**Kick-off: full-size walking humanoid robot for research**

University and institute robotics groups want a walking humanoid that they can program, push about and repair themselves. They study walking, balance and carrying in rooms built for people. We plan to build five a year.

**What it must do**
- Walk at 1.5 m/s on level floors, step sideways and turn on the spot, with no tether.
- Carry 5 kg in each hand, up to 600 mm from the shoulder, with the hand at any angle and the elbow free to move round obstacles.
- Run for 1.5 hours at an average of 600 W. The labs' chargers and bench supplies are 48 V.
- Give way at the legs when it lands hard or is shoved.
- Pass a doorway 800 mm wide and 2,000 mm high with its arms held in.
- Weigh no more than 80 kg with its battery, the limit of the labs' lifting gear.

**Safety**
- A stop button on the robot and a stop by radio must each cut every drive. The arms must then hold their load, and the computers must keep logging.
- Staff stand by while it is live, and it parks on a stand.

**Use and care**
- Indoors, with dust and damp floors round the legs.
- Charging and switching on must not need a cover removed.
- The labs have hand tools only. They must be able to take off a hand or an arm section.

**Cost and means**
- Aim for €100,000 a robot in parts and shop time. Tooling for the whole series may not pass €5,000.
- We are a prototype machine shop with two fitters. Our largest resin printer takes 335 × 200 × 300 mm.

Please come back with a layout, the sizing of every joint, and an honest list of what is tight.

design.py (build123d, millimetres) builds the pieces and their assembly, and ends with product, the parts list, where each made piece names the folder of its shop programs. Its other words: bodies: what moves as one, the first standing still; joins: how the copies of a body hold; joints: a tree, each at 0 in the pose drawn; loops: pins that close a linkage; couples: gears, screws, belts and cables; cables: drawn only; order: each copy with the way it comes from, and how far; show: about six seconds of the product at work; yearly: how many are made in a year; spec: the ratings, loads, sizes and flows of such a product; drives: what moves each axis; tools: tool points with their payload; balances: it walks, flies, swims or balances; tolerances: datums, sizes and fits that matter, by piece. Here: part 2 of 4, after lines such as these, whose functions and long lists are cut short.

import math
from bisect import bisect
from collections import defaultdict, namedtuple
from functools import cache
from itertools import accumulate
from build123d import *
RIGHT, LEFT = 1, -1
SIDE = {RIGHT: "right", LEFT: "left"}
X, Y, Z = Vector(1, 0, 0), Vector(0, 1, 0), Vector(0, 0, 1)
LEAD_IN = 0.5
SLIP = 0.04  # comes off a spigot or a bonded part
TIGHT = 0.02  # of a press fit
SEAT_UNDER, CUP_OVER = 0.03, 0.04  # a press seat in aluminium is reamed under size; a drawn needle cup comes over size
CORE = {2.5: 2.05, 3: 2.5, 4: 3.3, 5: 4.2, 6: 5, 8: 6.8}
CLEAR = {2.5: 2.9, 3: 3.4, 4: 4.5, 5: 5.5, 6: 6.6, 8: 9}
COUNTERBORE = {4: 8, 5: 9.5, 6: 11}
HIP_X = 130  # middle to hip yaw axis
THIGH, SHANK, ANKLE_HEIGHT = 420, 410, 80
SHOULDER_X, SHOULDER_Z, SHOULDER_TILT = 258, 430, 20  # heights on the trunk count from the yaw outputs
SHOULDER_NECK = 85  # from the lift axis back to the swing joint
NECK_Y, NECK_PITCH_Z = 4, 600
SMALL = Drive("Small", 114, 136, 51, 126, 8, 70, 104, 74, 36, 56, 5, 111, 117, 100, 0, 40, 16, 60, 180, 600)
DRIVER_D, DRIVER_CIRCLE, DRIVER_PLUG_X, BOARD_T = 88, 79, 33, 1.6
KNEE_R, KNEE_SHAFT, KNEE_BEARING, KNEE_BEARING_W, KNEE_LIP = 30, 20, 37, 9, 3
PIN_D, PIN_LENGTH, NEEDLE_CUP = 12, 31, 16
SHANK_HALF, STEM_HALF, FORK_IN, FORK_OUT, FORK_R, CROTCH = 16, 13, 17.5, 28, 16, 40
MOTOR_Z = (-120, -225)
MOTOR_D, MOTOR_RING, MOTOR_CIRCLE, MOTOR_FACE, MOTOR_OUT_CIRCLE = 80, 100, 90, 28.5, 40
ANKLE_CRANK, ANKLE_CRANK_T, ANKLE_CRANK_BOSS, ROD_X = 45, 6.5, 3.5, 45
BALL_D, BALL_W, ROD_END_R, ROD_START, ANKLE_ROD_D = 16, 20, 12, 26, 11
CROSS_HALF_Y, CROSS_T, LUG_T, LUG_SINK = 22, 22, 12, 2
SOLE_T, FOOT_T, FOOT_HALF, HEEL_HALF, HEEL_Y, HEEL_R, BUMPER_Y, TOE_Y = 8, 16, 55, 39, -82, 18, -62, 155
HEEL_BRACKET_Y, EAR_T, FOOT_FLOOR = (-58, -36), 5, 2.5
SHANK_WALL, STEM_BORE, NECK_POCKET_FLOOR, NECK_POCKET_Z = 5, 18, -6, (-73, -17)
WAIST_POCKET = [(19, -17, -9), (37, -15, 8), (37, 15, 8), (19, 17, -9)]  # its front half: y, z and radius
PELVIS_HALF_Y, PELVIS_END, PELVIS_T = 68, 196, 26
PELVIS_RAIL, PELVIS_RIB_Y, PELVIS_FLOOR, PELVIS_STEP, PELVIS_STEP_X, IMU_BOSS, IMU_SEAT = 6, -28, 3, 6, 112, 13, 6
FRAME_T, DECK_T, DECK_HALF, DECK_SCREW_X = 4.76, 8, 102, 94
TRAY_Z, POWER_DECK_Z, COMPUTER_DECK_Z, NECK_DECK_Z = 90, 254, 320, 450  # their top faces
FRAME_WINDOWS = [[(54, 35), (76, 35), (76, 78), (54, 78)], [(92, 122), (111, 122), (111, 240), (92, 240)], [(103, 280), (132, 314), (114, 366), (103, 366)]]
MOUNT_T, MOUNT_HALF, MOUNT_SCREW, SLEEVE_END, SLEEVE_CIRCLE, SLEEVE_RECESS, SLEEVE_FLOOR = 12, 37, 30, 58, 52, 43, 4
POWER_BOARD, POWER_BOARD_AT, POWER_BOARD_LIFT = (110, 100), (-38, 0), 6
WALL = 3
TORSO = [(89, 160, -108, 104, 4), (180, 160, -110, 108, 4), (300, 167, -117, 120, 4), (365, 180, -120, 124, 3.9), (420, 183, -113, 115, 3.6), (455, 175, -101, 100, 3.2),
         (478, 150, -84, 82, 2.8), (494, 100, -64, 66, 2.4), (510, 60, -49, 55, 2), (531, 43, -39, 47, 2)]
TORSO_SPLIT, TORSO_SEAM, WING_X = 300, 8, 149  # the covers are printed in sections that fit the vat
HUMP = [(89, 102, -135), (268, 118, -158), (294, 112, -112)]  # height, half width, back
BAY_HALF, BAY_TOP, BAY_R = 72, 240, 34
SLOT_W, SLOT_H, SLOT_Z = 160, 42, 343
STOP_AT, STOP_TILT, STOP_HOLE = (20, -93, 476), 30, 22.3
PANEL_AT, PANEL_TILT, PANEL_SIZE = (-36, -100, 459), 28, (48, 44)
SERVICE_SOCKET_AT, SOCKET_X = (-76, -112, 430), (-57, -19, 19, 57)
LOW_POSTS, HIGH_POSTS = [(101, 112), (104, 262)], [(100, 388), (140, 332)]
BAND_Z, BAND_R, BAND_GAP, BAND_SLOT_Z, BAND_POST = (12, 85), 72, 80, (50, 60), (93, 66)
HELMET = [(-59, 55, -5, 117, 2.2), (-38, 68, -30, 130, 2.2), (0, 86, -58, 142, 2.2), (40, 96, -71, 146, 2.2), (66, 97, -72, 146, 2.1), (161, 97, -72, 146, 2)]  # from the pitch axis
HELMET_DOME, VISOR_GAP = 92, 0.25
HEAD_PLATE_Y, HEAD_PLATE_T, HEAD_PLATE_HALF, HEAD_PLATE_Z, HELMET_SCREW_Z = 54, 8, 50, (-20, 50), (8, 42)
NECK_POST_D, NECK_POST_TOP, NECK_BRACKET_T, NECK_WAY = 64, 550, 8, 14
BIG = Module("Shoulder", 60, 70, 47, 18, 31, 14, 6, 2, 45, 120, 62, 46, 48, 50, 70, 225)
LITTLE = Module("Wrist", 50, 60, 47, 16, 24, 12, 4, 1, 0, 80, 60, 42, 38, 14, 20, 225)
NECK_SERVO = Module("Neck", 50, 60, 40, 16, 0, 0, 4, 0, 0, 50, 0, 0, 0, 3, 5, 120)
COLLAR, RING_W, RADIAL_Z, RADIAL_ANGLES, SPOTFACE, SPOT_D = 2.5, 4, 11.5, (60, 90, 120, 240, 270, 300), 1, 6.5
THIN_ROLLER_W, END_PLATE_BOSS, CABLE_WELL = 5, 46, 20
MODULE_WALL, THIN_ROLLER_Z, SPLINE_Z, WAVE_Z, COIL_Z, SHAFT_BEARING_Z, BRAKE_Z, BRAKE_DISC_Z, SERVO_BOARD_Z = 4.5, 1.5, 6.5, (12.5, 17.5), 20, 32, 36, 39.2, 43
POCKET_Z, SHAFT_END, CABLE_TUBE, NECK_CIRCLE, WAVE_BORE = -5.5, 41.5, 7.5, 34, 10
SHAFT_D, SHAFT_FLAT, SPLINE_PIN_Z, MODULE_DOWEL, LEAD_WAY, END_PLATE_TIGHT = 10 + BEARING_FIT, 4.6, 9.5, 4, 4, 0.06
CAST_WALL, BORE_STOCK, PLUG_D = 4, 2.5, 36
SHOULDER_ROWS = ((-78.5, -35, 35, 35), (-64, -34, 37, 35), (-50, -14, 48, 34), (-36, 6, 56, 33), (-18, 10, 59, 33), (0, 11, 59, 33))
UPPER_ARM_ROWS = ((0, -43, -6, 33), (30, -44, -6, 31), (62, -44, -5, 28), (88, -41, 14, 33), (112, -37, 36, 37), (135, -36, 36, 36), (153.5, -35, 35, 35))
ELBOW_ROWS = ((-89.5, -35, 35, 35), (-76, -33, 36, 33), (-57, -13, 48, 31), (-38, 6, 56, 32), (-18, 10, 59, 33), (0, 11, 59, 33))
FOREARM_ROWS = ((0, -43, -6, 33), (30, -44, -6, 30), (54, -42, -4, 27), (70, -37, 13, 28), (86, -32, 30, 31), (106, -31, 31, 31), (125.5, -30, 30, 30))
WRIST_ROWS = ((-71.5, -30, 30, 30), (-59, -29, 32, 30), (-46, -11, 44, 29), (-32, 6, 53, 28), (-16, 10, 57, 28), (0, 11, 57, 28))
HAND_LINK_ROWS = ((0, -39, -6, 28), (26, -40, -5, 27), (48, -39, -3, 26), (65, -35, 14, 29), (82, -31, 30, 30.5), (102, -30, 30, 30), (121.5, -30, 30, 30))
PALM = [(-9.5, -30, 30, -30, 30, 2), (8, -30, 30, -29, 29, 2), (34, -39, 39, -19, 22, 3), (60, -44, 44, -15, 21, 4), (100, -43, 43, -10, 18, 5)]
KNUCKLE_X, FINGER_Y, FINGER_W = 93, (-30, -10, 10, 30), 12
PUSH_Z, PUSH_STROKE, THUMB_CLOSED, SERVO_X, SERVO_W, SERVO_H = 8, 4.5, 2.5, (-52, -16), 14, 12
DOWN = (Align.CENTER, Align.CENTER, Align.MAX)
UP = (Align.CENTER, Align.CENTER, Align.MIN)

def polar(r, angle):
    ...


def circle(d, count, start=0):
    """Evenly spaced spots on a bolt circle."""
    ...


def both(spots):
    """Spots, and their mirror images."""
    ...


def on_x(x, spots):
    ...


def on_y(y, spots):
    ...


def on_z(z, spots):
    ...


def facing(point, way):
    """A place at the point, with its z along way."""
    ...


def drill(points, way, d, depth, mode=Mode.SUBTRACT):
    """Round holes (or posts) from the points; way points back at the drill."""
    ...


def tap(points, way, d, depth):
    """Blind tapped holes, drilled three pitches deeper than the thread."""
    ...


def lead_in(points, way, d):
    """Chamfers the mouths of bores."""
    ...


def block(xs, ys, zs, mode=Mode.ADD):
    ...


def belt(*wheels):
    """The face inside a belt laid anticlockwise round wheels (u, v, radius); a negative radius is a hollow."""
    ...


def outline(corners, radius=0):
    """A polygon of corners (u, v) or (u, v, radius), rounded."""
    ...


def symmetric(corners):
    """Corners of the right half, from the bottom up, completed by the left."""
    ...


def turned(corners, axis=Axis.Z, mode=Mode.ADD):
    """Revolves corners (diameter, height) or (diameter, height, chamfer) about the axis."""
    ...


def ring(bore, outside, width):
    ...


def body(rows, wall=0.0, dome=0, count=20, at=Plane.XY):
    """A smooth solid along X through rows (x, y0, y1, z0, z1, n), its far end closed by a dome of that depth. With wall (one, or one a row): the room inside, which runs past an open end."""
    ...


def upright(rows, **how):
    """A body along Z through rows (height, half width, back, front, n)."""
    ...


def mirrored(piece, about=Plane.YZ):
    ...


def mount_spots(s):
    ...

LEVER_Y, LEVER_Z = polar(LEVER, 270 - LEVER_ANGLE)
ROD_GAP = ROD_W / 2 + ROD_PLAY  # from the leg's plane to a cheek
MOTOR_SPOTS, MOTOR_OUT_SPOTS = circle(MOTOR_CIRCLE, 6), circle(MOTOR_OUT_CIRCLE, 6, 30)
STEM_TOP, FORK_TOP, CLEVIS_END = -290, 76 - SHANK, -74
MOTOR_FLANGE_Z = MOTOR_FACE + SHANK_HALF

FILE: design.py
def shank_blank():
    """The shank before its fork and the knee rod's clevis are cut."""
    r, waist = MOTOR_RING / 2, sum(MOTOR_Z) / 2
    pocket = belt(*[(side * y, waist + side * z, radius) for side in (1, -1) for y, z, radius in WAIST_POCKET])
    with BuildPart() as part:
        with BuildSketch(Plane.YZ):
            add(belt((0, 0, 24), (LEVER_Y, LEVER_Z, 14), (-35, -70.5, -8), (0, MOTOR_Z[0], r), (0, MOTOR_Z[1], r), (-FORK_R - 60, -312, -60), (0, -SHANK, FORK_R), (FORK_R + 60, -312, -60), (0, MOTOR_Z[1], r), (0, MOTOR_Z[0], r), (70, -45, -45)))
        extrude(amount=FORK_OUT, both=True)
        for side in (1, -1):
            block((side * SHANK_HALF, side * FORK_OUT), (-r, r), (STEM_TOP, 30), Mode.SUBTRACT)
            block((side * STEM_HALF, side * FORK_OUT), (-r, r), (FORK_TOP, STEM_TOP), Mode.SUBTRACT)
            extrude(Plane.YZ.offset(side * SHANK_WALL / 2) * pocket, SHANK_HALF, dir=X * side, mode=Mode.SUBTRACT)  # between the actuators
        for z in MOTOR_Z:
            drill([(SHANK_HALF, 0, z)], X, MOTOR_D, 2 * SHANK_HALF)
            drill(on_x(SHANK_HALF, [(u, v + z) for u, v in MOTOR_SPOTS]), X, CORE[4], 2 * SHANK_HALF)
            for side in (1, -1):
                drill(on_x(side * SHANK_HALF, [(u, v + z) for u, v in MOTOR_SPOTS]), X * side, 4, 10)
                lead_in([(side * SHANK_HALF, 0, z)], X * side, MOTOR_D)
        drill([(SHANK_HALF, 0, 0)], X, KNEE_SHAFT, 2 * SHANK_HALF)
        drill([(SHANK_HALF, LEVER_Y, LEVER_Z)], X, PIN_D - SEAT_UNDER, 2 * SHANK_HALF)
        for side in (1, -1):
            lead_in([(side * SHANK_HALF, LEVER_Y, LEVER_Z)], X * side, PIN_D - SEAT_UNDER)
        drill([(FORK_OUT, 0, -SHANK)], X, NEEDLE_CUP - SEAT_UNDER, 2 * FORK_OUT)
    return part.part


def forked_shank():
    """The shank before its neck and its stem are hollowed."""
    with BuildPart() as part:
        add(shank_blank())
        with BuildSketch(Plane.XZ):
            add(outline(symmetric([(FORK_IN, -SHANK - 20), (FORK_IN, CROTCH - SHANK, 9)])))
            for side in (1, -1):
                add(outline([(side * STEM_HALF, FORK_TOP + 6), (side * STEM_HALF, FORK_TOP - 6, 20), (side * FORK_OUT, CROTCH - SHANK, 20), (side * FORK_OUT, CROTCH - SHANK - 12), (side * 40, CROTCH - SHANK - 12), (side * 40, FORK_TOP + 6)]))
            with Locations((0, CROTCH + 13 - SHANK)):
                Circle(5)
        extrude(amount=30, both=True, mode=Mode.SUBTRACT)
        for floor, top in ((-14.3, 40), (-9.5, -20)):
            with BuildSketch(Plane.XZ.offset(-floor)):
                add(outline(symmetric([(ROD_GAP, CLEVIS_END), (ROD_GAP, top)]), 5))
            extrude(amount=40, mode=Mode.SUBTRACT)
    return part.part


def pocketed_shank():
    """Its neck is hollowed from the front"""
    with BuildPart() as part:
        add(forked_shank())
        with BuildSketch(Plane.XZ.offset(-NECK_POCKET_FLOOR)):
            add(outline(symmetric([(SHANK_HALF - SHANK_WALL, z) for z in NECK_POCKET_Z]), 8))
        extrude(amount=-MOTOR_RING / 2, mode=Mode.SUBTRACT)
    return part.part


def make_shank():
    """Its stem is bored from the fork up to the lower actuator"""
    with BuildPart() as part:
        add(pocketed_shank())
        drill([(0, 0, -SHANK)], -Z, STEM_BORE, SHANK + MOTOR_Z[1])
    return part.part


def make_ankle_actuator_case():
    """z runs from the output face to the back."""
    with BuildPart() as part:
        turned([(52.1, 4), (MOTOR_D - SLIP, 4, 1.5), (MOTOR_D - SLIP, MOTOR_FLANGE_Z), (MOTOR_RING - 1, MOTOR_FLANGE_Z), (MOTOR_RING - 1, MOTOR_FLANGE_Z + 4), (78, MOTOR_FLANGE_Z + 4), (78, MOTOR_FLANGE_Z + 11, 2), (0, MOTOR_FLANGE_Z + 11), (0, 16.1), (52.1, 16.1)])
        drill(on_z(MOTOR_FLANGE_Z + 4, MOTOR_SPOTS), Z, CLEAR[4], 4)
    return part.part


def make_ankle_actuator_output():
    with BuildPart() as part:
        turned([(24, 0, LEAD_IN), (52, 0, LEAD_IN), (52, 16), (0, 16), (0, 4), (24, 4)])
        drill(on_z(0, MOTOR_OUT_SPOTS), -Z, 5, 10)
    return part.part


def make_ankle_crank():
    with BuildPart() as part:
        with BuildSketch():
            add(belt((0, 0, 26), (ANKLE_CRANK, 0, 9)))
        extrude(amount=-ANKLE_CRANK_T)
        turned([(0, 0), (24 - SLIP, 0), (24 - SLIP, ANKLE_CRANK_BOSS, LEAD_IN), (0, ANKLE_CRANK_BOSS)])
        drill([(ANKLE_CRANK, 0, ANKLE_CRANK_BOSS)], Z, 17, ANKLE_CRANK_BOSS, Mode.ADD)
        drill([(0, 0, ANKLE_CRANK_BOSS)], Z, 17, ANKLE_CRANK_T + ANKLE_CRANK_BOSS)
        drill(on_z(0, MOTOR_OUT_SPOTS), Z, CLEAR[5], ANKLE_CRANK_T)
        drill([(ANKLE_CRANK, 0, ANKLE_CRANK_BOSS)], Z, 8, ANKLE_CRANK_T + ANKLE_CRANK_BOSS)
    return part.part


def make_rod_end():
    """Its eye lies about x, its M8 stud points down."""
    with BuildPart() as part:
        drill([(4, 0, 0)], X, 2 * ROD_END_R, 8, Mode.ADD)
        drill([(0, 0, -ROD_END_R + 2)], Z, 7.6, 4, Mode.ADD)
        drill([(0, 0, -14)], Z, 8, 28, Mode.ADD)
        Sphere(BALL_D / 2 + 0.03, rotation=(0, 90, 0), mode=Mode.SUBTRACT)
    return part.part


def make_rod_end_ball():
    """The ball and its two spacers, as one"""
    with BuildPart() as part:
        Sphere(BALL_D / 2, rotation=(0, 90, 0))
        drill([(BALL_W / 2, 0, 0)], X, 10, BALL_W, Mode.ADD)
        drill([(BALL_W / 2, 0, 0)], X, 8.05, BALL_W)
    return part.part


def ankle_rod(motor_z):
    length = SHANK + motor_z - 2 * ROD_START
    with BuildPart() as part:
        add(ring(6, ANKLE_ROD_D, length))
        tap([(0, 0, 0)], -Z, 8, 19)
        tap([(0, 0, length)], Z, 8, 19)
    return part.part


def make_long_ankle_rod():
    return ankle_rod(MOTOR_Z[0])


def make_short_ankle_rod():
    return ankle_rod(MOTOR_Z[1])


def make_ankle_cross():
    half_x = FORK_IN - 0.1
    with BuildPart() as part:
        with BuildSketch():
            add(outline(symmetric([(11, -CROSS_HALF_Y), (half_x, -11), (half_x, 11), (11, CROSS_HALF_Y)]), 2))
        extrude(amount=CROSS_T / 2, both=True)
        drill([(half_x, 0, 0)], X, PIN_D - TIGHT, 2 * half_x)
        drill([(0, CROSS_HALF_Y, 0)], Y, PIN_D - TIGHT, 2 * CROSS_HALF_Y)
    return part.part


# ---------------------------------------------------------------- Feet

FOOT_BOTTOM = SOLE_T - ANKLE_HEIGHT
FOOT_TOP = FOOT_BOTTOM + FOOT_T
LUG_Y = CROSS_HALF_Y + 0.1 + LUG_T / 2
LUG_SCREW_X, HEEL_SCREW_X, HEEL_MID = 16, 22, sum(HEEL_BRACKET_Y) / 2
FOOT_SCREWS = both([(LUG_SCREW_X, LUG_Y), (LUG_SCREW_X, -LUG_Y), (HEEL_SCREW_X, HEEL_MID)])
BUMPER_SCREWS, BUMPER_H, BUMPER_SEAT = both([(14, BUMPER_Y - 8)]), 34, FOOT_TOP + 8
FOOTPRINT = outline(symmetric([(HEEL_HALF, HEEL_Y, HEEL_R), (HEEL_HALF, -20, 60), (FOOT_HALF, 55, 60), (FOOT_HALF, TOE_Y, 36)]))
EAR_X = ROD_X + BALL_W / 2


def make_foot():
    with BuildPart() as part:
        with BuildSketch(Plane.XY.offset(FOOT_BOTTOM)):
            add(FOOTPRINT)
        extrude(amount=FOOT_T)
        with BuildSketch(Plane.XY.offset(FOOT_TOP)):
            add(outline(symmetric([(31, -17), (35, 17)]), 8))
            add(outline(symmetric([(14, HEEL_BRACKET_Y[0]), (14, HEEL_BRACKET_Y[1] - 2)]), 8))  # under the heel bracket
            for side in (1, -1):
                add(outline([(side * 4, 40), (side * 46, 40), (side * 51, 91), (side * 4, 91)], 8))
                add(outline([(side * 4, 95, 8), (side * 51, 95, 8), (side * 51, TOE_Y - 4, 32), (side * 4, TOE_Y - 4, 8)]))
        extrude(amount=FOOT_FLOOR - FOOT_T, mode=Mode.SUBTRACT)
        for y in (LUG_Y, -LUG_Y):
            block((-FOOT_HALF, FOOT_HALF), (y - LUG_T / 2 - SLIP, y + LUG_T / 2 + SLIP), (FOOT_TOP - LUG_SINK, FOOT_TOP), Mode.SUBTRACT)
        drill(on_z(FOOT_BOTTOM, FOOT_SCREWS), -Z, CLEAR[5], FOOT_T)
        drill(on_z(FOOT_BOTTOM, FOOT_SCREWS), -Z, COUNTERBORE[5], 6)
        tap(on_z(FOOT_TOP, BUMPER_SCREWS), Z, 4, 10)
    return part.part


def make_sole():
    with BuildPart() as part:
        with BuildSketch():
            add(FOOTPRINT)
        extrude(amount=SOLE_T)
        drill(on_z(SOLE_T, FOOT_SCREWS), Z, COUNTERBORE[5], SOLE_T)  # for the key
    return part.part


def make_heel_bumper():
    """A cap over the heel; the foot under it takes the step."""
    def plan(grown):
        return outline(symmetric([(HEEL_HALF + grown, HEEL_Y - grown, HEEL_R + grown), (HEEL_HALF + grown, BUMPER_Y)]))

    with BuildPart() as part:
        extrude(Pos(0, 0, FOOT_BOTTOM) * plan(WALL), BUMPER_H, dir=Z)
        fillet(part.edges().group_by(Axis.Z)[-1].filter_by(lambda e: e.center().Y < BUMPER_Y - 0.1), 9)
        extrude(Pos(0, 0, FOOT_BOTTOM) * plan(0.3), FOOT_T, dir=Z, mode=Mode.SUBTRACT)
        drill(on_z(FOOT_TOP, BUMPER_SCREWS), -Z, CLEAR[4], BUMPER_H)
        drill(on_z(BUMPER_SEAT, BUMPER_SCREWS), -Z, COUNTERBORE[4], BUMPER_H)
    return part.part


def make_ankle_lug():
    foot = FOOT_TOP - LUG_SINK
    with BuildPart() as part:
        with BuildSketch(Plane.XZ):
            add(belt((0, 0, 14), (-24, foot + 2, 2), (24, foot + 2, 2)))
            with Locations((0, -28)):
                Circle(7, mode=Mode.SUBTRACT)
        extrude(amount=LUG_T / 2, both=True)
        drill([(0, LUG_T / 2, 0)], Y, NEEDLE_CUP - SEAT_UNDER, LUG_T)
        tap(on_z(foot, both([(LUG_SCREW_X, 0)])), -Z, 5, 13)
    return part.part


def make_heel_bracket():
    """Two ears for the heel shaft, braced by a bar."""
    with BuildPart() as part:
        with BuildSketch(Plane.XZ.offset(-HEEL_BRACKET_Y[1])):
            add(outline(symmetric([(HEEL_HALF, FOOT_TOP, 2), (EAR_X + EAR_T, -22, 8), (EAR_X + EAR_T, 9, 1), (EAR_X, 9, 1), (EAR_X, -19, 5)])))
            add(outline(symmetric([(HEEL_HALF - 2, FOOT_TOP + 11), (EAR_X - 5, -25)]), 5), mode=Mode.SUBTRACT)
        extrude(amount=HEEL_BRACKET_Y[1] - HEEL_BRACKET_Y[0])
        drill([(EAR_X + EAR_T, -ANKLE_CRANK, 0)], X, 8 + TIGHT, 2 * (EAR_X + EAR_T))
        drill(on_z(FOOT_TOP, both([(HEEL_SCREW_X, HEEL_MID)])), -Z, 5, 11)
    return part.part


HEEL_SHAFT, HEEL_SLEEVE = 2 * (EAR_X + EAR_T), 2 * ROD_X - BALL_W


def make_heel_shaft():
    with BuildPart() as part:
        Cylinder(4, HEEL_SHAFT, align=UP)
        tap([(0, 0, 0)], -Z, 5, 12)
        tap([(0, 0, HEEL_SHAFT)], Z, 5, 12)
    return part.part


def make_heel_sleeve():
    return ring(8.4, 10, HEEL_SLEEVE)


# ---------------------------------------------------------------- Pelvis and trunk frame

PELVIS_TOP = SMALL.flange_at
FRAME_Y = PELVIS_HALF_Y + FRAME_T
PELVIS_SCREWS = both([(86, PELVIS_TOP - 6), (86, PELVIS_TOP - PELVIS_T + 6)])
BAND_SCREWS = both([(8, PELVIS_TOP - 15)])
IMU_SCREWS = [(-15, 15), (15, 45)]
NECK_DECK_HALF, NECK_DECK_SCREW_X = 54, 44
BATTERY_SCREWS, BAY_SCREWS, CONVERTER_SCREWS = both([(83, 135), (83, 215)]), both([(93, SLOT_Z)]), both([(45, 66)])
COMPUTER_X, COMPUTER_SCREWS = 52, [(-36, -45), (36, 45)]
CONTACTOR_AT, LOGIC_SUPPLY_AT, UNIT_SCREWS = (62, -32), (62, 34), both([(20, 0)])
POWER_BOARD_HOLES = both([(POWER_BOARD[0] / 2 - 5, v * (POWER_BOARD[1] / 2 - 5)) for v in (1, -1)])
NECK_SPOTS = circle(NECK_CIRCLE, 4, 45)
POST_D, POST_FOOT, BATTERY_FLANGE = 14, 5.4, 3.4  # their screws end inside the frame plate


def moved(spots, by):
    return [(u + by[0], v + by[1]) for u, v in spots]


def shoulder(side):
    """The shoulder's centre: x runs outward along the swing axis, y backward."""
    return Location(Plane((side * SHOULDER_X, 0, SHOULDER_Z), x_dir=(side * math.cos(math.radians(SHOULDER_TILT)), 0, math.sin(math.radians(SHOULDER_TILT))),
                          z_dir=(math.sin(math.radians(SHOULDER_TILT)), 0, -side * math.cos(math.radians(SHOULDER_TILT)))))


def mount_place(side):
    """The face of the shoulder mount, on which the sleeve stands."""
    return shoulder(side) * facing((-SHOULDER_NECK - SLEEVE_END, 0, 0), X)


SLEEVE_SPOTS = circle(SLEEVE_CIRCLE, 6)
MOUNT_SCREWS = [(p.X, p.Z) for side in SIDE for v in (1, -1) for p in [(mount_place(side) * Pos(0, v * MOUNT_SCREW, -MOUNT_T / 2)).position]]
DECK_SCREWS = both([(DECK_SCREW_X, z - DECK_T / 2) for z in (TRAY_Z, POWER_DECK_Z, COMPUTER_DECK_Z)] + [(NECK_DECK_SCREW_X, NECK_DECK_Z - DECK_T / 2)])


def make_pelvis():
    """Three rails between the yaw drives' rings; a floor closes the front bay, and the legs' cables pass through the rear one."""
    bottom, edge = PELVIS_TOP - PELVIS_T, PELVIS_HALF_Y - PELVIS_RAIL
    with BuildSketch() as bays:
        Rectangle(2 * (PELVIS_SCREWS[0][0] - 8), 2 * edge)
        with Locations((HIP_X, 0), (-HIP_X, 0)):
            Circle(PELVIS_HALF_Y, mode=Mode.SUBTRACT)
        with Locations((0, PELVIS_RIB_Y)):
            Rectangle(2 * HIP_X, PELVIS_RAIL, mode=Mode.SUBTRACT)
        fillet(bays.vertices(), 7)
    rear_bay, front_bay = bays.faces().sort_by(Axis.Y)
    with BuildPart() as part:
        with BuildSketch(Plane.XY.offset(bottom)):
            SlotCenterToCenter(2 * HIP_X, 2 * PELVIS_HALF_Y)
            Rectangle(2 * PELVIS_END, 200, mode=Mode.INTERSECT)
            add(rear_bay, mode=Mode.SUBTRACT)
        extrude(amount=PELVIS_T)
        extrude(Pos(0, 0, bottom) * front_bay, PELVIS_T - PELVIS_FLOOR, dir=Z, mode=Mode.SUBTRACT)
        drill(on_z(PELVIS_TOP, IMU_SCREWS), Z, IMU_BOSS, IMU_SEAT, Mode.ADD)
        for side in SIDE:
            block((side * PELVIS_STEP_X, side * PELVIS_END), (-PELVIS_HALF_Y, PELVIS_HALF_Y), (bottom, bottom + PELVIS_STEP), Mode.SUBTRACT)
            drill([(side * HIP_X, 0, PELVIS_TOP)], Z, SMALL.body, PELVIS_T)
            lead_in([(side * HIP_X, 0, PELVIS_TOP)], Z, SMALL.body)
            tap(on_z(PELVIS_TOP, moved(mount_spots(SMALL), (side * HIP_X, 0))), Z, 5, 13)
            tap(on_y(side * PELVIS_HALF_Y, PELVIS_SCREWS), Y * side, 5, 13)
            drill(on_x(side * PELVIS_END, BAND_SCREWS), X * side, 3, 10)
        drill(on_z(PELVIS_TOP, IMU_SCREWS), Z, CLEAR[3], IMU_SEAT)
    return part.part


def make_frame_plate():
    """Front and back of the trunk's frame."""
    with BuildPart() as part:
        with BuildSketch(Plane.XZ):
            add(outline(symmetric([(102, PELVIS_TOP - PELVIS_T), (102, 92), (120, 104), (120, 285), (154, 326), (126, 426), (58, NECK_DECK_Z + 2)]), 5))
            for half, low, high in ((36, 35, 78), (BAY_HALF, TRAY_Z, BAY_TOP + 2), (82, 258, 308), (80, 326, 430)):
                add(outline(symmetric([(half, low), (half, high)]), 4), mode=Mode.SUBTRACT)
            for side in SIDE:
                for window in FRAME_WINDOWS:
                    add(outline([(side * x, z) for x, z in window], 4), mode=Mode.SUBTRACT)
        extrude(amount=-FRAME_T)
        drill(on_y(0, PELVIS_SCREWS + MOUNT_SCREWS), -Y, CLEAR[5], FRAME_T)
        drill(on_y(0, DECK_SCREWS + CONVERTER_SCREWS), -Y, 5, FRAME_T)
        drill(on_y(0, both([*LOW_POSTS, *HIGH_POSTS, BAND_POST]) + BATTERY_SCREWS + BAY_SCREWS), -Y, 4, FRAME_T)
    return part.part


def deck(half, screw_x, windows):
    """A shelf between the frame plates, its top at z = 0. windows: x, y, width, depth."""
    with BuildSketch() as plan:
        RectangleRounded(2 * half, 2 * PELVIS_HALF_Y, 3)
        for x, y, w, d in windows:
            with Locations((x, y)):
                RectangleRounded(w, d, 8, mode=Mode.SUBTRACT)
    extrude(plan.sketch, amount=-DECK_T)
    for side in SIDE:
        tap(on_y(side * PELVIS_HALF_Y, both([(screw_x, -DECK_T / 2)])), Y * side, 4, 9)


def make_battery_tray():
    with BuildPart() as part:
        deck(DECK_HALF, DECK_SCREW_X, [(-33, 0, 58, 116), (33, 0, 58, 116), (-85, 0, 22, 104), (85, 0, 22, 104)])
    return part.part


def make_power_deck():
    with BuildPart() as part:
        deck(DECK_HALF, DECK_SCREW_X, [(*POWER_BOARD_AT, 88, 118), (62, 2, 60, 20), (62, -38, 28, 42), (62, 40, 28, 38), (26, -36, 18, 46), (26, 38, 18, 42)])
        drill(on_z(0, moved(POWER_BOARD_HOLES, POWER_BOARD_AT)), Z, 3, DECK_T)
        drill(on_z(0, moved(UNIT_SCREWS, CONTACTOR_AT) + moved(UNIT_SCREWS, LOGIC_SUPPLY_AT)), Z, CLEAR[4], DECK_T)
    return part.part


def make_computer_deck():
    with BuildPart() as part:
        deck(DECK_HALF, DECK_SCREW_X, [(-COMPUTER_X, 0, 56, 116), (COMPUTER_X, 0, 56, 116), (0, 0, 18, 100)])
        drill(on_z(0, [spot for side in SIDE for spot in moved(COMPUTER_SCREWS, (side * COMPUTER_X, 0))]), Z, CLEAR[4], DECK_T)
    return part.part


def make_neck_deck():
    with BuildPart() as part:
        deck(NECK_DECK_HALF, NECK_DECK_SCREW_X, [(0, -46, 64, 26), (0, 48, 64, 22), (-38, NECK_Y, 20, 56), (38, NECK_Y, 20, 56)])
        drill(on_z(0, moved(NECK_SPOTS, (0, NECK_Y))), Z, CLEAR[3], DECK_T)
        drill([(0, NECK_Y, 0)], Z, 16, DECK_T)
    return part.part


def make_shoulder_mount():
    with BuildPart() as part:
        with BuildSketch():
            RectangleRounded(2 * PELVIS_HALF_Y, 2 * MOUNT_HALF, 4)
            with Locations(*both([(49, 0)])):
                RectangleRounded(24, 42, 8, mode=Mode.SUBTRACT)
        extrude(amount=-MOUNT_T)
        drill([(0, 0, 0)], Z, 30, MOUNT_T)
        lead_in([(0, 0, 0)], Z, 30)
        drill(on_z(0, SLEEVE_SPOTS), Z, CLEAR[5], MOUNT_T)
        for side in SIDE:
            tap(on_x(side * PELVIS_HALF_Y, both([(MOUNT_SCREW, -MOUNT_T / 2)])), X * side, 5, 13)
    return part.part


def make_shoulder_sleeve():
    """Holds the arm's first module, and is recessed for its driver; its origin is that module's seam."""
    with BuildPart() as part:
        turned([(BIG.d, COLLAR, LEAD_IN), (BIG.tube, COLLAR, LEAD_IN), (BIG.tube, SLEEVE_END, LEAD_IN), (30 - SLIP, SLEEVE_END), (30 - SLIP, SLEEVE_END + 3, LEAD_IN), (22, SLEEVE_END + 3),
                (22, SLEEVE_END - SLEEVE_FLOOR), (SLEEVE_RECESS, SLEEVE_END - SLEEVE_FLOOR), (SLEEVE_RECESS, SLEEVE_END - 9), (BIG.d, SLEEVE_END - 9)])
        radial_holes(BIG, Location(), RADIAL_Z)
        drill(on_z(SLEEVE_END, SLEEVE_SPOTS), Z, 5, 9)
    return part.part


# ---------------------------------------------------------------- Electrical units

def unit(size, radius, spots=(), screw=4):
    """A bought case that stands on z = 0, with tapped holes in its foot."""
    with BuildPart() as part:
        with BuildSketch():
            RectangleRounded(size[0], size[1], radius)
        extrude(amount=size[2])
        chamfer(part.edges().group_by(Axis.Z)[-1], min(radius / 2, 2))
        if spots:
            drill(on_z(0, spots), -Z, screw, 2.5 * screw)
    return part.part


def finned(size, spots, fins):
    with BuildPart() as part:
        add(unit(size, 4, spots))
        with Locations((0, 0, size[2])), GridLocations(size[0] / (fins + 1), 1, fins, 1):
            Box(0.5 * size[0] / (fins + 1), size[1], 8, align=DOWN, mode=Mode.SUBTRACT)
    return part.part


BATTERY_Y = (-104, 92)


def make_battery():
    with BuildPart() as part:
        with BuildSketch(Plane.XZ.offset(-BATTERY_Y[1])):
            add(outline(symmetric([(BAY_HALF - 2, TRAY_Z), (BAY_HALF - 2, BAY_TOP)]), 6))
        extrude(amount=BATTERY_Y[1] - BATTERY_Y[0])
        block((-91, 91), (-FRAME_Y - BATTERY_FLANGE, -FRAME_Y), (125, 225))
        drill(on_y(-FRAME_Y, BATTERY_SCREWS), Y, CLEAR[4], BATTERY_FLANGE)
    return part.part


def make_power_board():
    with BuildPart() as part:
        with BuildSketch():
            Rectangle(*POWER_BOARD)
            with Locations(*POWER_BOARD_HOLES):
                Circle(1.6, mode=Mode.SUBTRACT)
        extrude(amount=BOARD_T)
    return part.part

def make_stop_button():
    with BuildPart() as part:
        turned([(0, -28), (20, -28), (20, -14), (22, -14), (22, 0), (29, 0), (29, 7, 1), (20, 7), (20, 14), (40, 14, 1), (40, 21), (34, 25), (20, 27.5), (0, 28)])
    return part.part


def make_panel_socket():
    """An M12 socket with its plug."""
    with BuildPart() as part:
        turned([(0, -14), (12, -14), (12, 0), (18, 0), (18, 3), (15, 3), (15, 16, 1), (11, 16), (9, 24), (0, 24)])
    return part.part


def make_connector_bay():
    """The dark recess behind the slot in the back; z stands off the frame plate."""
    with BuildPart() as part:
        with BuildSketch():
            RectangleRounded(SLOT_W + 6, SLOT_H + 4, 14)
        extrude(amount=40)
        with BuildSketch():
            SlotCenterToCenter(2 * BAY_SCREWS[0][0], 14)
        extrude(amount=POST_FOOT)
        for low, high in ((0, 14), (14 + WALL, 40)):
            with BuildSketch(Plane.XY.offset(low)):
                RectangleRounded(SLOT_W, SLOT_H - 2, 11)
            extrude(amount=high - low, mode=Mode.SUBTRACT)
        drill([(x, 0, 40) for x in SOCKET_X], Z, 12.4, 40)
        drill([(x, 0, POST_FOOT) for x, _ in BAY_SCREWS], Z, CLEAR[4], POST_FOOT)
    return part.part


# ---------------------------------------------------------------- Covers of the trunk

def tilted(point, tilt):
    return facing(point, (0, -math.cos(math.radians(tilt)), math.sin(math.radians(tilt))))


STOP_PLACE, PANEL_PLACE, SERVICE_PLACE = tilted(STOP_AT, STOP_TILT), tilted(PANEL_AT, PANEL_TILT), tilted(SERVICE_SOCKET_AT, 0)


def hump(inset):
    """The raised panel on the small of the back."""
    rows = [(z - (inset > 0) * (1 if k == 0 else inset), half - inset, back + inset) for k, (z, half, back) in enumerate(HUMP)]
    return Solid.make_loft([(Pos(0, 0, z) * outline(symmetric([(half, back, 16 - inset), (half, -70 + inset)]))).outer_wire() for z, half, back in rows], ruled=True)


@cache
def torso_shell():
    outer = upright(TORSO, count=28) + hump(0)
    with BuildPart() as posts:
        for side in (1, -1):
            drill(on_y(side * FRAME_Y, both(LOW_POSTS + HIGH_POSTS)), Y * -side, POST_D, 100, Mode.ADD)
    with BuildPart() as part:
        add(outer)
        add(upright(TORSO, wall=WALL, count=28) + hump(WALL) - posts.part, mode=Mode.SUBTRACT)
        for side in (1, -1):
            drill(on_y(side * FRAME_Y, both(LOW_POSTS + HIGH_POSTS)), Y * -side, CLEAR[4], POST_FOOT)
            drill(on_y(side * (FRAME_Y + POST_FOOT), both(LOW_POSTS + HIGH_POSTS)), Y * -side, COUNTERBORE[4], 100)
            with Locations(shoulder(side) * facing((-40, 0, 0), X)):
                Cylinder(BIG.tube / 2 + 4, 80, align=DOWN, mode=Mode.SUBTRACT)
        with BuildSketch(Plane.XZ.offset(90)):
            add(outline(symmetric([(BAY_HALF, 80), (BAY_HALF, BAY_TOP, BAY_R)])))
            with Locations((0, SLOT_Z)):
                RectangleRounded(SLOT_W, SLOT_H - 2, 11)
        extrude(amount=80, mode=Mode.SUBTRACT)
        with BuildSketch(Plane.XZ.offset(-90)):  # air inlets
            with Locations(*both([(42, z) for z in (342, 354, 366, 378)])):
                SlotOverall(56, 5)
        extrude(amount=-50, mode=Mode.SUBTRACT)
        for place, pad, hole in ((STOP_PLACE, 38, STOP_HOLE), (SERVICE_PLACE, 26, 12.4)):
            with Locations(place):
                Cylinder(pad / 2, 13, align=DOWN)
                Cylinder(pad / 2 + 0.5, 20, align=UP, mode=Mode.SUBTRACT)
                Cylinder(hole / 2, 20, align=DOWN, mode=Mode.SUBTRACT)
                with Locations((0, 0, -WALL)):
                    Cylinder(pad / 2 - WALL, 20, align=DOWN, mode=Mode.SUBTRACT)
        with Locations(PANEL_PLACE):
            Box(PANEL_SIZE[0] + 4, PANEL_SIZE[1] + 4, 11, align=DOWN)
            Box(PANEL_SIZE[0] + 5, PANEL_SIZE[1] + 5, 20, align=UP, mode=Mode.SUBTRACT)
            Box(PANEL_SIZE[0] - 12, PANEL_SIZE[1] - 12, 20, align=DOWN, mode=Mode.SUBTRACT)
    return part.part


def torso_section(xs, ys, zs):
    with BuildPart() as part:
        add(torso_shell())
        block(xs, ys, zs, Mode.INTERSECT)
    return part.part


def make_lower_back():
    return torso_section((-200, 200), (-200, TORSO_SEAM), (0, TORSO_SPLIT))


def make_belly():
    return torso_section((-200, 200), (TORSO_SEAM, 200), (0, TORSO_SPLIT))


def make_upper_back():
    return torso_section((-WING_X, WING_X), (-200, TORSO_SEAM), (TORSO_SPLIT, 600))


def make_chest():
    return torso_section((-WING_X, WING_X), (TORSO_SEAM, 200), (TORSO_SPLIT, 600))


@cache
def make_right_back_wing():
    return torso_section((WING_X, 200), (-200, TORSO_SEAM), (TORSO_SPLIT, 600))


def make_left_back_wing():
    return mirrored(make_right_back_wing())


@cache
def make_right_chest_wing():
    return torso_section((WING_X, 200), (TORSO_SEAM, 200), (TORSO_SPLIT, 600))


def make_left_chest_wing():
    return mirrored(make_right_chest_wing())


BAND_SEAT = PELVIS_END + 4


@cache
def make_right_waist_band():
    def plan(inset):
        return belt((HIP_X, 0, BAND_R - inset + 1), (60, 60, 40 - inset), (-20, 60, 40 - inset), (-20, -70, 40 - inset), (88, -70, 40 - inset))

    low, high = BAND_Z
    with BuildPart() as posts:
        for side in (1, -1):
            drill(on_y(side * FRAME_Y, [BAND_POST]), Y * -side, POST_D, 50, Mode.ADD)
    with BuildPart() as part:
        extrude(Pos(0, 0, low) * plan(0), high - low, dir=Z)
        fillet(part.edges().group_by(Axis.Z)[-1], 3)
        add(Solid.extrude(Pos(0, 0, low) * plan(WALL), Z * (high - low - WALL)) - posts.part, mode=Mode.SUBTRACT)
        for side in (1, -1):
            drill(on_y(side * FRAME_Y, [BAND_POST]), Y * -side, CLEAR[4], POST_FOOT)
            drill(on_y(side * (FRAME_Y + POST_FOOT), [BAND_POST]), Y * -side, COUNTERBORE[4], 50)
        block((PELVIS_END, BAND_SEAT + 0.5), (-14, 14), (BAND_SCREWS[0][1] - 7, BAND_SCREWS[0][1] + 7))
        block((-70, 0), (-120, 120), (0, 100), Mode.SUBTRACT)
        block((0, BAND_GAP), (-120, 0), (0, 100), Mode.SUBTRACT)
        block((0, 124), (-84, 84), (high - 2 * WALL, 100), Mode.SUBTRACT)
        with BuildSketch(Plane.XZ.offset(22)):
            add(outline([(128, BAND_SLOT_Z[0]), (230, BAND_SLOT_Z[0]), (230, BAND_SLOT_Z[1]), (128, BAND_SLOT_Z[1])], 4))
        extrude(amount=100, mode=Mode.SUBTRACT)
        drill(on_x(PELVIS_END, BAND_SCREWS), -X, CLEAR[3], 4)
        drill(on_x(BAND_SEAT, BAND_SCREWS), -X, 6.5, 6)
    return part.part


def make_left_waist_band():
    return mirrored(make_right_waist_band())


# ---------------------------------------------------------------- Neck and head

NECK_SEAM = NECK_DECK_Z + NECK_SERVO.case
NECK_HALF = (NECK_SERVO.case + NECK_SERVO.output) / 2
CAMERA_Z, SPEAKER_Z, SENSOR_SCREWS = 36, -2, both([(22, 0)])
HELMET_SCREWS = [(HEAD_PLATE_Y + HEAD_PLATE_T / 2, z) for z in HELMET_SCREW_Z]


def radial_places(m, z):
    """The seats of the screws that hold a link on a module, in the module's own frame."""
    return [facing((*polar(m.tube / 2 - SPOTFACE, a), z), (*polar(1, a), 0)) for a in RADIAL_ANGLES]


def radial_holes(m, module, z):
    with Locations(*[module * p for p in radial_places(m, z)]):
        Cylinder(SPOT_D / 2, 9, align=UP, mode=Mode.SUBTRACT)
        Cylinder(CLEAR[3] / 2, 6, align=DOWN, mode=Mode.SUBTRACT)


def radial_threads(m, z):
    """Mouth and direction of a module's radial tapped holes."""
    return [((*polar(m.d / 2, a), z), Vector(*polar(1, a))) for a in RADIAL_ANGLES]


def make_neck_actuator_case():
    m = NECK_SERVO
    with BuildPart() as part:
        turned([(30.1, 0.3), (m.tube, 0.3), (m.tube, COLLAR), (m.d, COLLAR), (m.d, m.case, LEAD_IN), (12, m.case), (12, 10.1), (30.1, 10.1)])
        drill(on_z(m.case, NECK_SPOTS), Z, 3, 10)
    return part.part


def make_neck_actuator_output():
    m = NECK_SERVO
    with BuildPart() as part:
        turned([(12, -m.output), (m.d - SLIP, -m.output, LEAD_IN), (m.d - SLIP, -COLLAR), (m.tube, -COLLAR), (m.tube, -0.3), (30, -0.3), (30, 10), (12, 10)])
        drill(on_z(-m.output, NECK_SPOTS), -Z, 3, 10)
        for point, way in radial_threads(m, -RADIAL_Z):
            drill([point], way, 3, 6)
    return part.part


def make_neck_post():
    """Sits on the neck's yaw module; its origin is that module's seam."""
    top = NECK_POST_TOP - NECK_SEAM
    with BuildPart() as part:
        turned([(NECK_SERVO.d, COLLAR, LEAD_IN), (NECK_POST_D, COLLAR, LEAD_IN), (NECK_POST_D, top, 2), (20, top), (20, top - 8), (NECK_SERVO.d, top - 8)])
        radial_holes(NECK_SERVO, facing((0, 0, 0), -Z), -RADIAL_Z)
        drill(on_z(top, NECK_SPOTS), Z, 3, 8)
    return part.part


def make_neck_bracket():
    """Its origin is on the pitch axis"""
    foot, back = NECK_POST_TOP - NECK_PITCH_Z, -NECK_HALF - NECK_BRACKET_T
    with BuildPart() as part:
        with BuildSketch(Plane.XZ):
            add(outline([(back, foot, 4), (22, foot, 1), (22, foot + NECK_BRACKET_T, 1), (-NECK_HALF, foot + NECK_BRACKET_T, 7), (-NECK_HALF, 22, 1), (back, 22, 1)]))
        extrude(amount=20, both=True)
        drill(on_z(foot, NECK_SPOTS), -Z, CLEAR[3], NECK_BRACKET_T)
        drill(on_x(back, NECK_SPOTS), -X, CLEAR[3], NECK_BRACKET_T)
        drill([(0, 0, foot)], -Z, NECK_WAY, NECK_BRACKET_T)
        drill([(back, 0, 0)], -X, NECK_WAY, NECK_BRACKET_T)
    return part.part


def make_head_bracket():
    """An arm on the pitch output, and a plate across the head for the sensors and the helmet"""
    side, front = NECK_HALF + NECK_BRACKET_T, HEAD_PLATE_Y + HEAD_PLATE_T
    with BuildPart() as part:
        with BuildSketch(Plane.XY.offset(HEAD_PLATE_Z[0])):
            add(outline([(NECK_HALF, -20), (side, -20), (side, HEAD_PLATE_Y, 10), (HEAD_PLATE_HALF, HEAD_PLATE_Y), (HEAD_PLATE_HALF, front), (-HEAD_PLATE_HALF, front), (-HEAD_PLATE_HALF, HEAD_PLATE_Y), (NECK_HALF, HEAD_PLATE_Y, 10)], 1))
        extrude(amount=HEAD_PLATE_Z[1] - HEAD_PLATE_Z[0])
        drill(on_x(side, NECK_SPOTS), X, CLEAR[3], NECK_BRACKET_T)
        drill([(side, 0, 0)], X, NECK_WAY, NECK_BRACKET_T)
        drill(on_y(front, [(x - 14, z) for x, _ in SENSOR_SCREWS for z in (CAMERA_Z, SPEAKER_Z)]), Y, CLEAR[3], HEAD_PLATE_T)
        drill([(-14, front, 17)], Y, 12, HEAD_PLATE_T)
        for s in SIDE:
            tap(on_x(s * HEAD_PLATE_HALF, HELMET_SCREWS), X * s, 4, 9)
    return part.part


def face_opening(gap=0):
    """Where the visor sits. It stands on the lower edge, with a gap for the glue at its sides and above"""
    return Solid.extrude(Plane.XZ.offset(-80) * outline(symmetric([(44 - gap, -36, 30), (76 - gap, 72 - 2 * gap, 38)])), Y * 90)


@cache
def helmet_wall():
    return upright(HELMET, dome=HELMET_DOME, count=24), upright(HELMET, wall=WALL, dome=HELMET_DOME, count=24)


def make_helmet():
    outer, room = helmet_wall()
    with BuildPart() as posts:
        for side in SIDE:
            drill(on_x(side * HEAD_PLATE_HALF, HELMET_SCREWS), X * -side, POST_D, 60, Mode.ADD)
    with BuildPart() as part:
        add(outer)
        add(room - posts.part, mode=Mode.SUBTRACT)
        with BuildSketch(Plane.XZ.offset(-34)):
            add(belt((0, 12, 69), (-30, -90, 6), (30, -90, 6)))
        extrude(amount=130, mode=Mode.SUBTRACT)
        add(face_opening(), mode=Mode.SUBTRACT)
        for side in SIDE:
            drill(on_x(side * HEAD_PLATE_HALF, HELMET_SCREWS), X * -side, CLEAR[4], POST_FOOT)
            drill(on_x(side * (HEAD_PLATE_HALF + POST_FOOT), HELMET_SCREWS), X * -side, COUNTERBORE[4], 60)
    return part.part


def make_visor():
    outer, room = helmet_wall()
    with BuildPart() as part:
        add(outer)
        add(room, mode=Mode.SUBTRACT)
        add(face_opening(VISOR_GAP), mode=Mode.INTERSECT)
    return part.part


# ---------------------------------------------------------------- Arms: x runs along the arm, y along the bend axis

RING_END = COLLAR + RING_W
Link = namedtuple("Link", "rows bend roll")  # its neck, and the modules at its two ends
SHOULDER_LINK, ELBOW_LINK, WRIST_LINK = Link(SHOULDER_ROWS, BIG, BIG), Link(ELBOW_ROWS, BIG, BIG), Link(WRIST_ROWS, LITTLE, LITTLE)
UPPER_ARM_LINK, FOREARM_LINK, HAND_LINK = Link(UPPER_ARM_ROWS, BIG, BIG), Link(FOREARM_ROWS, BIG, LITTLE), Link(HAND_LINK_ROWS, LITTLE, LITTLE)
BEND_PLACE = facing((0, 0, 0), Y)


def holds_case(link):
    """True for a link whose barrel holds the bend module; the others hang on its output."""
    return link.rows[0][0] < 0


def tube_end(link):
    return link.rows[0][0] if holds_case(link) else link.rows[-1][0]


def roll_place(link):
    return facing((tube_end(link) + math.copysign(RING_END, tube_end(link)), 0, 0), -X)


def neck_rows(link):
    return [(x, y0, y1, -half, half, 2.6 if abs(x) < 40 else 2) for x, y0, y1, half in link.rows]


def about_y(corners, mode=Mode.ADD):
    revolve(outline(corners), Axis.Y, mode=mode)


@cache
def link_outside(link):
    m, r = link.bend, link.bend.tube / 2 + 1
    with BuildPart() as part:
        if holds_case(link):
            about_y([(0, RING_END), (r - 1, RING_END), (r, 20, 60), (r, m.barrel, 5), (0, m.barrel)])
        else:
            about_y([(0, -COLLAR), (r - 1, -COLLAR), (r, -16, 60), (r, 1.5 - m.hub, 13), (0, -m.hub - 1)])
        add(body(neck_rows(link), count=40))
    return part.part


@cache
def link_room(link):
    """What the sand core leaves, with stock on both seats."""
    m, seat = link.bend, link.roll.d / 2 - BORE_STOCK
    seated = range(2) if holds_case(link) else range(4, 7)
    walls = [row[3] - seat if k in seated else CAST_WALL for k, row in enumerate(link.rows)]
    with BuildPart() as part:
        if holds_case(link):
            drill([(0, m.barrel + 1, 0)], Y, m.hatch, m.barrel - RING_END, Mode.ADD)
            drill([(0, m.case - 2, 0)], Y, m.d - 2 * BORE_STOCK, m.case - RING_END - 1, Mode.ADD)
        else:
            r = m.d / 2 - BORE_STOCK
            about_y([(0, 0), (r, 0), (r, CAST_WALL + 1 - m.hub, 7), (PLUG_D / 2, CAST_WALL + 1 - m.hub), (PLUG_D / 2, -m.hub - 2), (0, -m.hub - 2)])
        add(body(neck_rows(link), wall=walls, count=40))
    return part.part


def link_seats(link):
    """Each seat's module, that module's place, and its z at the mouth and at the shoulder."""
    b, r = link.bend, link.roll
    if holds_case(link):
        return [(b, BEND_PLACE, RING_END, b.case), (r, roll_place(link), -RING_END, -r.output)]
    return [(b, BEND_PLACE, -COLLAR, -b.output), (r, roll_place(link), RING_END, r.case)]


def cap_spots(m):
    return circle(m.hatch + 9, 2, 90)


def arm_link(link):
    with BuildPart() as part:
        add(link_outside(link))
        add(link_room(link), mode=Mode.SUBTRACT)
        for m, place, mouth, floor in link_seats(link):
            point, way = [(place * Pos(0, 0, mouth)).position], place.z_axis.direction * math.copysign(1, mouth - floor)
            drill(point, way, m.d, abs(floor - mouth))
            lead_in(point, way, m.d)
            radial_holes(m, place, math.copysign(RADIAL_Z, mouth))
        if holds_case(link):
            drill([(0, RING_END, 0)], Y, link.bend.tube + 2, 4)  # faced for the ring
            tap(on_y(link.bend.barrel, cap_spots(link.bend)), Y, 3, 7)
    return part.part


def make_shoulder_link():
    return arm_link(SHOULDER_LINK)


def make_upper_arm():
    return arm_link(UPPER_ARM_LINK)


def make_elbow_link():
    return arm_link(ELBOW_LINK)


def make_forearm():
    return arm_link(FOREARM_LINK)


def make_wrist_link():
    return arm_link(WRIST_LINK)


def make_hand_link():
    return arm_link(HAND_LINK)


def cap_holes(m):
    drill(on_z(3, cap_spots(m)), Z, CLEAR[3], 3)
    drill(on_z(3, cap_spots(m)), -Z, 6.4, 40)


def barrel_cap(m):
    r = m.tube / 2 - 1.5
    with BuildPart() as part:
        revolve(Plane.XZ * outline([(0, 3), (m.hatch / 2 - 5, 3), (m.hatch / 2 - 2, 0), (r, 0), (r, 5, 2.5), (r / 2, 7, 80), (0, 7)]), Axis.Z)
        cap_holes(m)
    return part.part


def make_large_cap():
    return barrel_cap(BIG)


def make_small_cap():
    return barrel_cap(LITTLE)


POD_SIZE, POD_AT, AERIAL_X = (104, 80, 26), (-4, 0), 26


def make_radio_pod():
    """The ribbed cap of the right shoulder, which holds the radio stop."""
    w, h, t = POD_SIZE
    with BuildPart() as part:
        with BuildSketch():
            with Locations(POD_AT):
                RectangleRounded(w, h, 22)
        extrude(amount=t)
        fillet(part.edges().group_by(Axis.Z)[-1], 9)
        block((-44, 36), (-20, 20), (0, 17), Mode.SUBTRACT)
        with Locations((POD_AT[0] - 14, 0, t)), GridLocations(1, 17, 1, 4):
            Box(w - 24, 5, 10, mode=Mode.SUBTRACT)
        cap_holes(BIG)
        drill([(x, -h / 2, 8) for x in (-30, 22)], -Y, 5, h / 2)
        block((-34, -26), (-30, -20), (0, 8), Mode.SUBTRACT)
        drill([(AERIAL_X, h / 2, t / 2)], Y, 8 + SLIP, h / 2)
    return part.part


def make_aerial():
    with BuildPart() as part:
        turned([(0, -4), (8, -4), (8, 0), (10, 0), (10, 14), (6, 20), (4, 68), (0, 69)])
    return part.part


def make_blanking_plug():
    with BuildPart() as part:
        turned([(0, 2.2), (PLUG_D - 6, 2), (PLUG_D + 4, 1.2), (PLUG_D + 4, 0), (PLUG_D, 0), (PLUG_D, -4.8), (PLUG_D + 0.8, -4.8), (PLUG_D - 1.2, -7), (PLUG_D - 2.4, -7), (PLUG_D - 2.4, 0), (0, 0)])
    return part.part


# ---------------------------------------------------------------- Hands; a digit's origin is its knuckle

def digit_places(side):
    """Four fingers, and the thumb, which stands out under the palm and closes toward them."""
    return [Pos(KNUCKLE_X, y, 0) for y in FINGER_Y] + [Pos(58, side * 34, -42) * Rot(0, 0, side * 25) * Rot(0, 32, 0) * Rot(180, 0, 0)]


SERVO_SCREW = (SERVO_X[0] + 22, 0, PUSH_Z + SERVO_H / 2 + 2)
KNUCKLE_PIN, THUMB_PIN = 80, 20
HAND_SOCKET = facing((-LITTLE.output, 0, 0), -X)


@cache
def make_right_palm():
    fingers, thumb = digit_places(RIGHT)[:4], digit_places(RIGHT)[4]
    with BuildPart() as pod:
        block((SERVO_X[0] - 3, 6), (-THUMB_PIN / 2 - 1, THUMB_PIN / 2 + 1), (-8, PUSH_Z + SERVO_H / 2 + 4))
        fillet(pod.edges(), 4)
    with BuildPart() as part:
        add(body(PALM, count=24))
        add(thumb * pod.part)
        drill([(PALM[0][0], 0, 0)], -X, LITTLE.d + 0.3, -PALM[0][0])
        drill([(0, 0, 0)], -X, 24, 34)
        block((30, KNUCKLE_X + SERVO_X[0] + 1), (-32, 32), (PUSH_Z - 5, PUSH_Z + 4), Mode.SUBTRACT)
        servo_back = Vector((thumb * Pos(SERVO_X[0] + 2, 0, PUSH_Z)).position)
        drill([servo_back], servo_back, 6, servo_back.length)  # way for the thumb's lead
        radial_holes(LITTLE, HAND_SOCKET, -RADIAL_Z)
        for place in fingers + [thumb]:
            with Locations(place):
                block((SERVO_X[0], -8), (-SERVO_W / 2 - 0.15, SERVO_W / 2 + 0.15), (PUSH_Z - SERVO_H / 2 - 0.3, PUSH_Z + SERVO_H / 2), Mode.SUBTRACT)
                block((-11, 14), (-FINGER_W / 2 - 1.15, FINGER_W / 2 + 1.15), (-16, 22), Mode.SUBTRACT)
                drill([SERVO_SCREW], Z, CLEAR[3], 3)
                drill([SERVO_SCREW], -Z, 6.5, 8)
        drill([(KNUCKLE_X, 50, 0)], Y, 3.1, 100)
        with Locations(thumb):
            drill([(0, 15, 0)], Y, 3.1, 30)
    return part.part


def make_left_palm():
    return mirrored(make_right_palm(), Plane.XZ)


def make_finger():
    """Half closed; the actuator's cross pin works in the slot above the knuckle."""
    with BuildPart() as part:
        with BuildSketch(Plane.XZ):
            add(belt((0, 0, 7), (21, -20, -6), (30, -52, 6), (42, -40, 7), (36, -12, 8.5)))
        extrude(amount=FINGER_W / 2 + 0.8, both=True)
        fillet(part.edges().filter_by(lambda e: abs(e.center().Y) > FINGER_W / 2), 3.5)
        with BuildSketch(Plane.XZ):
            add(outline(symmetric([(5, 0), (5, PUSH_Z + 4, 1)])))
        extrude(amount=FINGER_W / 2, both=True)
        block((-9, 10), (-2.4, 2.4), (3, 20), Mode.SUBTRACT)
        block((-1.1, 1.1), (-9, 9), (5.5, 20), Mode.SUBTRACT)
        drill([(0, 9, 0)], Y, 3.2, 18)
    return part.part


def make_finger_actuator_case():
    with BuildPart() as part:
        block(SERVO_X, (-SERVO_W / 2, SERVO_W / 2), (PUSH_Z - SERVO_H / 2, PUSH_Z + SERVO_H / 2))
        drill([(SERVO_X[1], 0, PUSH_Z)], X, 4.05, 30)
        drill([(SERVO_SCREW[0], 0, PUSH_Z + SERVO_H / 2)], Z, 3, 3.6)
    return part.part


def make_finger_actuator_rod():
    with BuildPart() as part:
        drill([(2, 0, PUSH_Z)], X, 4, 43.5, Mode.ADD)
        drill([(0, FINGER_W / 2, PUSH_Z)], Y, 2, FINGER_W, Mode.ADD)
    return part.part


# ---------------------------------------------------------------- Joint modules of the arms

SERVO_BOARD_SPOTS, LEAD_WAYS = circle(36, 2), [polar(18, 90)]


def module_bore(m):
    return m.d - 2 * MODULE_WALL


def set_back(m):
    """How far a second crossed roller moves the gear, the motor and the driver."""
    return (m.rollers - 1) * THIN_ROLLER_W


def flexspline_spots(m):
    return circle(module_bore(m) - 20, m.screws, 30)


def flexspline_dowels(m):
    return circle(module_bore(m) - 20, m.screws // 2, 30 + 180 / m.screws)


def spline_pins(m):
    """Mouth and direction of the two cross pins that key the circular spline to the housing; the link's wall covers them."""
    return [(way * (m.d / 2) + Z * SPLINE_PIN_Z, way) for way in (Vector(spot) for spot in circle(2, 2, m.pin_angle))]


def end_plate_z(m):
    return COIL_Z + m.stack + 2.5


def module_housing(m):
    b, seat = module_bore(m), end_plate_z(m) + set_back(m)
    with BuildPart() as part:
        turned([(b - 4, 0.3), (m.tube, 0.3), (m.tube, COLLAR), (m.d - SLIP, COLLAR), (m.d - SLIP, m.case, LEAD_IN), (b + 1, m.case, LEAD_IN), (b + 1, seat), (b, seat, 0.3), (b, THIN_ROLLER_Z), (b - 4, THIN_ROLLER_Z)])
        for point, way in radial_threads(m, RADIAL_Z):
            drill([point], way, 3, MODULE_WALL + 1)
        for point, way in spline_pins(m):
            drill([point + Z * set_back(m)], way, MODULE_DOWEL - TIGHT, MODULE_WALL + 1)
    return part.part


def module_output(m):
    b, top, mouth = module_bore(m), SPLINE_Z + set_back(m), POCKET_Z + set_back(m)
    well = [(CABLE_WELL, mouth), (CABLE_WELL, POCKET_Z)] if set_back(m) else []  # the cable leaves its tube clear of any edge
    with BuildPart() as part:
        turned([(m.d - 12, -m.output, LEAD_IN), (m.d - SLIP, -m.output, LEAD_IN), (m.d - SLIP, -COLLAR), (m.tube, -COLLAR), (m.tube, -0.3), (b - 7, -0.3), (b - 7, THIN_ROLLER_Z), (b - 11, THIN_ROLLER_Z),
                (b - 11, top, 0.3), (CABLE_TUBE + SLIP, top), (CABLE_TUBE + SLIP, mouth), *well, (m.d - 12, POCKET_Z)])
        drill(on_z(top, flexspline_spots(m)), Z, CLEAR[3], top - POCKET_Z)
        if set_back(m):
            drill(on_z(POCKET_Z, flexspline_spots(m)), -Z, SPOT_D, set_back(m))
        drill(on_z(top, flexspline_dowels(m)), Z, MODULE_DOWEL - TIGHT, top - POCKET_Z)
        for point, way in radial_threads(m, -RADIAL_Z):
            drill([point], way, 3, 7)
    return part.part
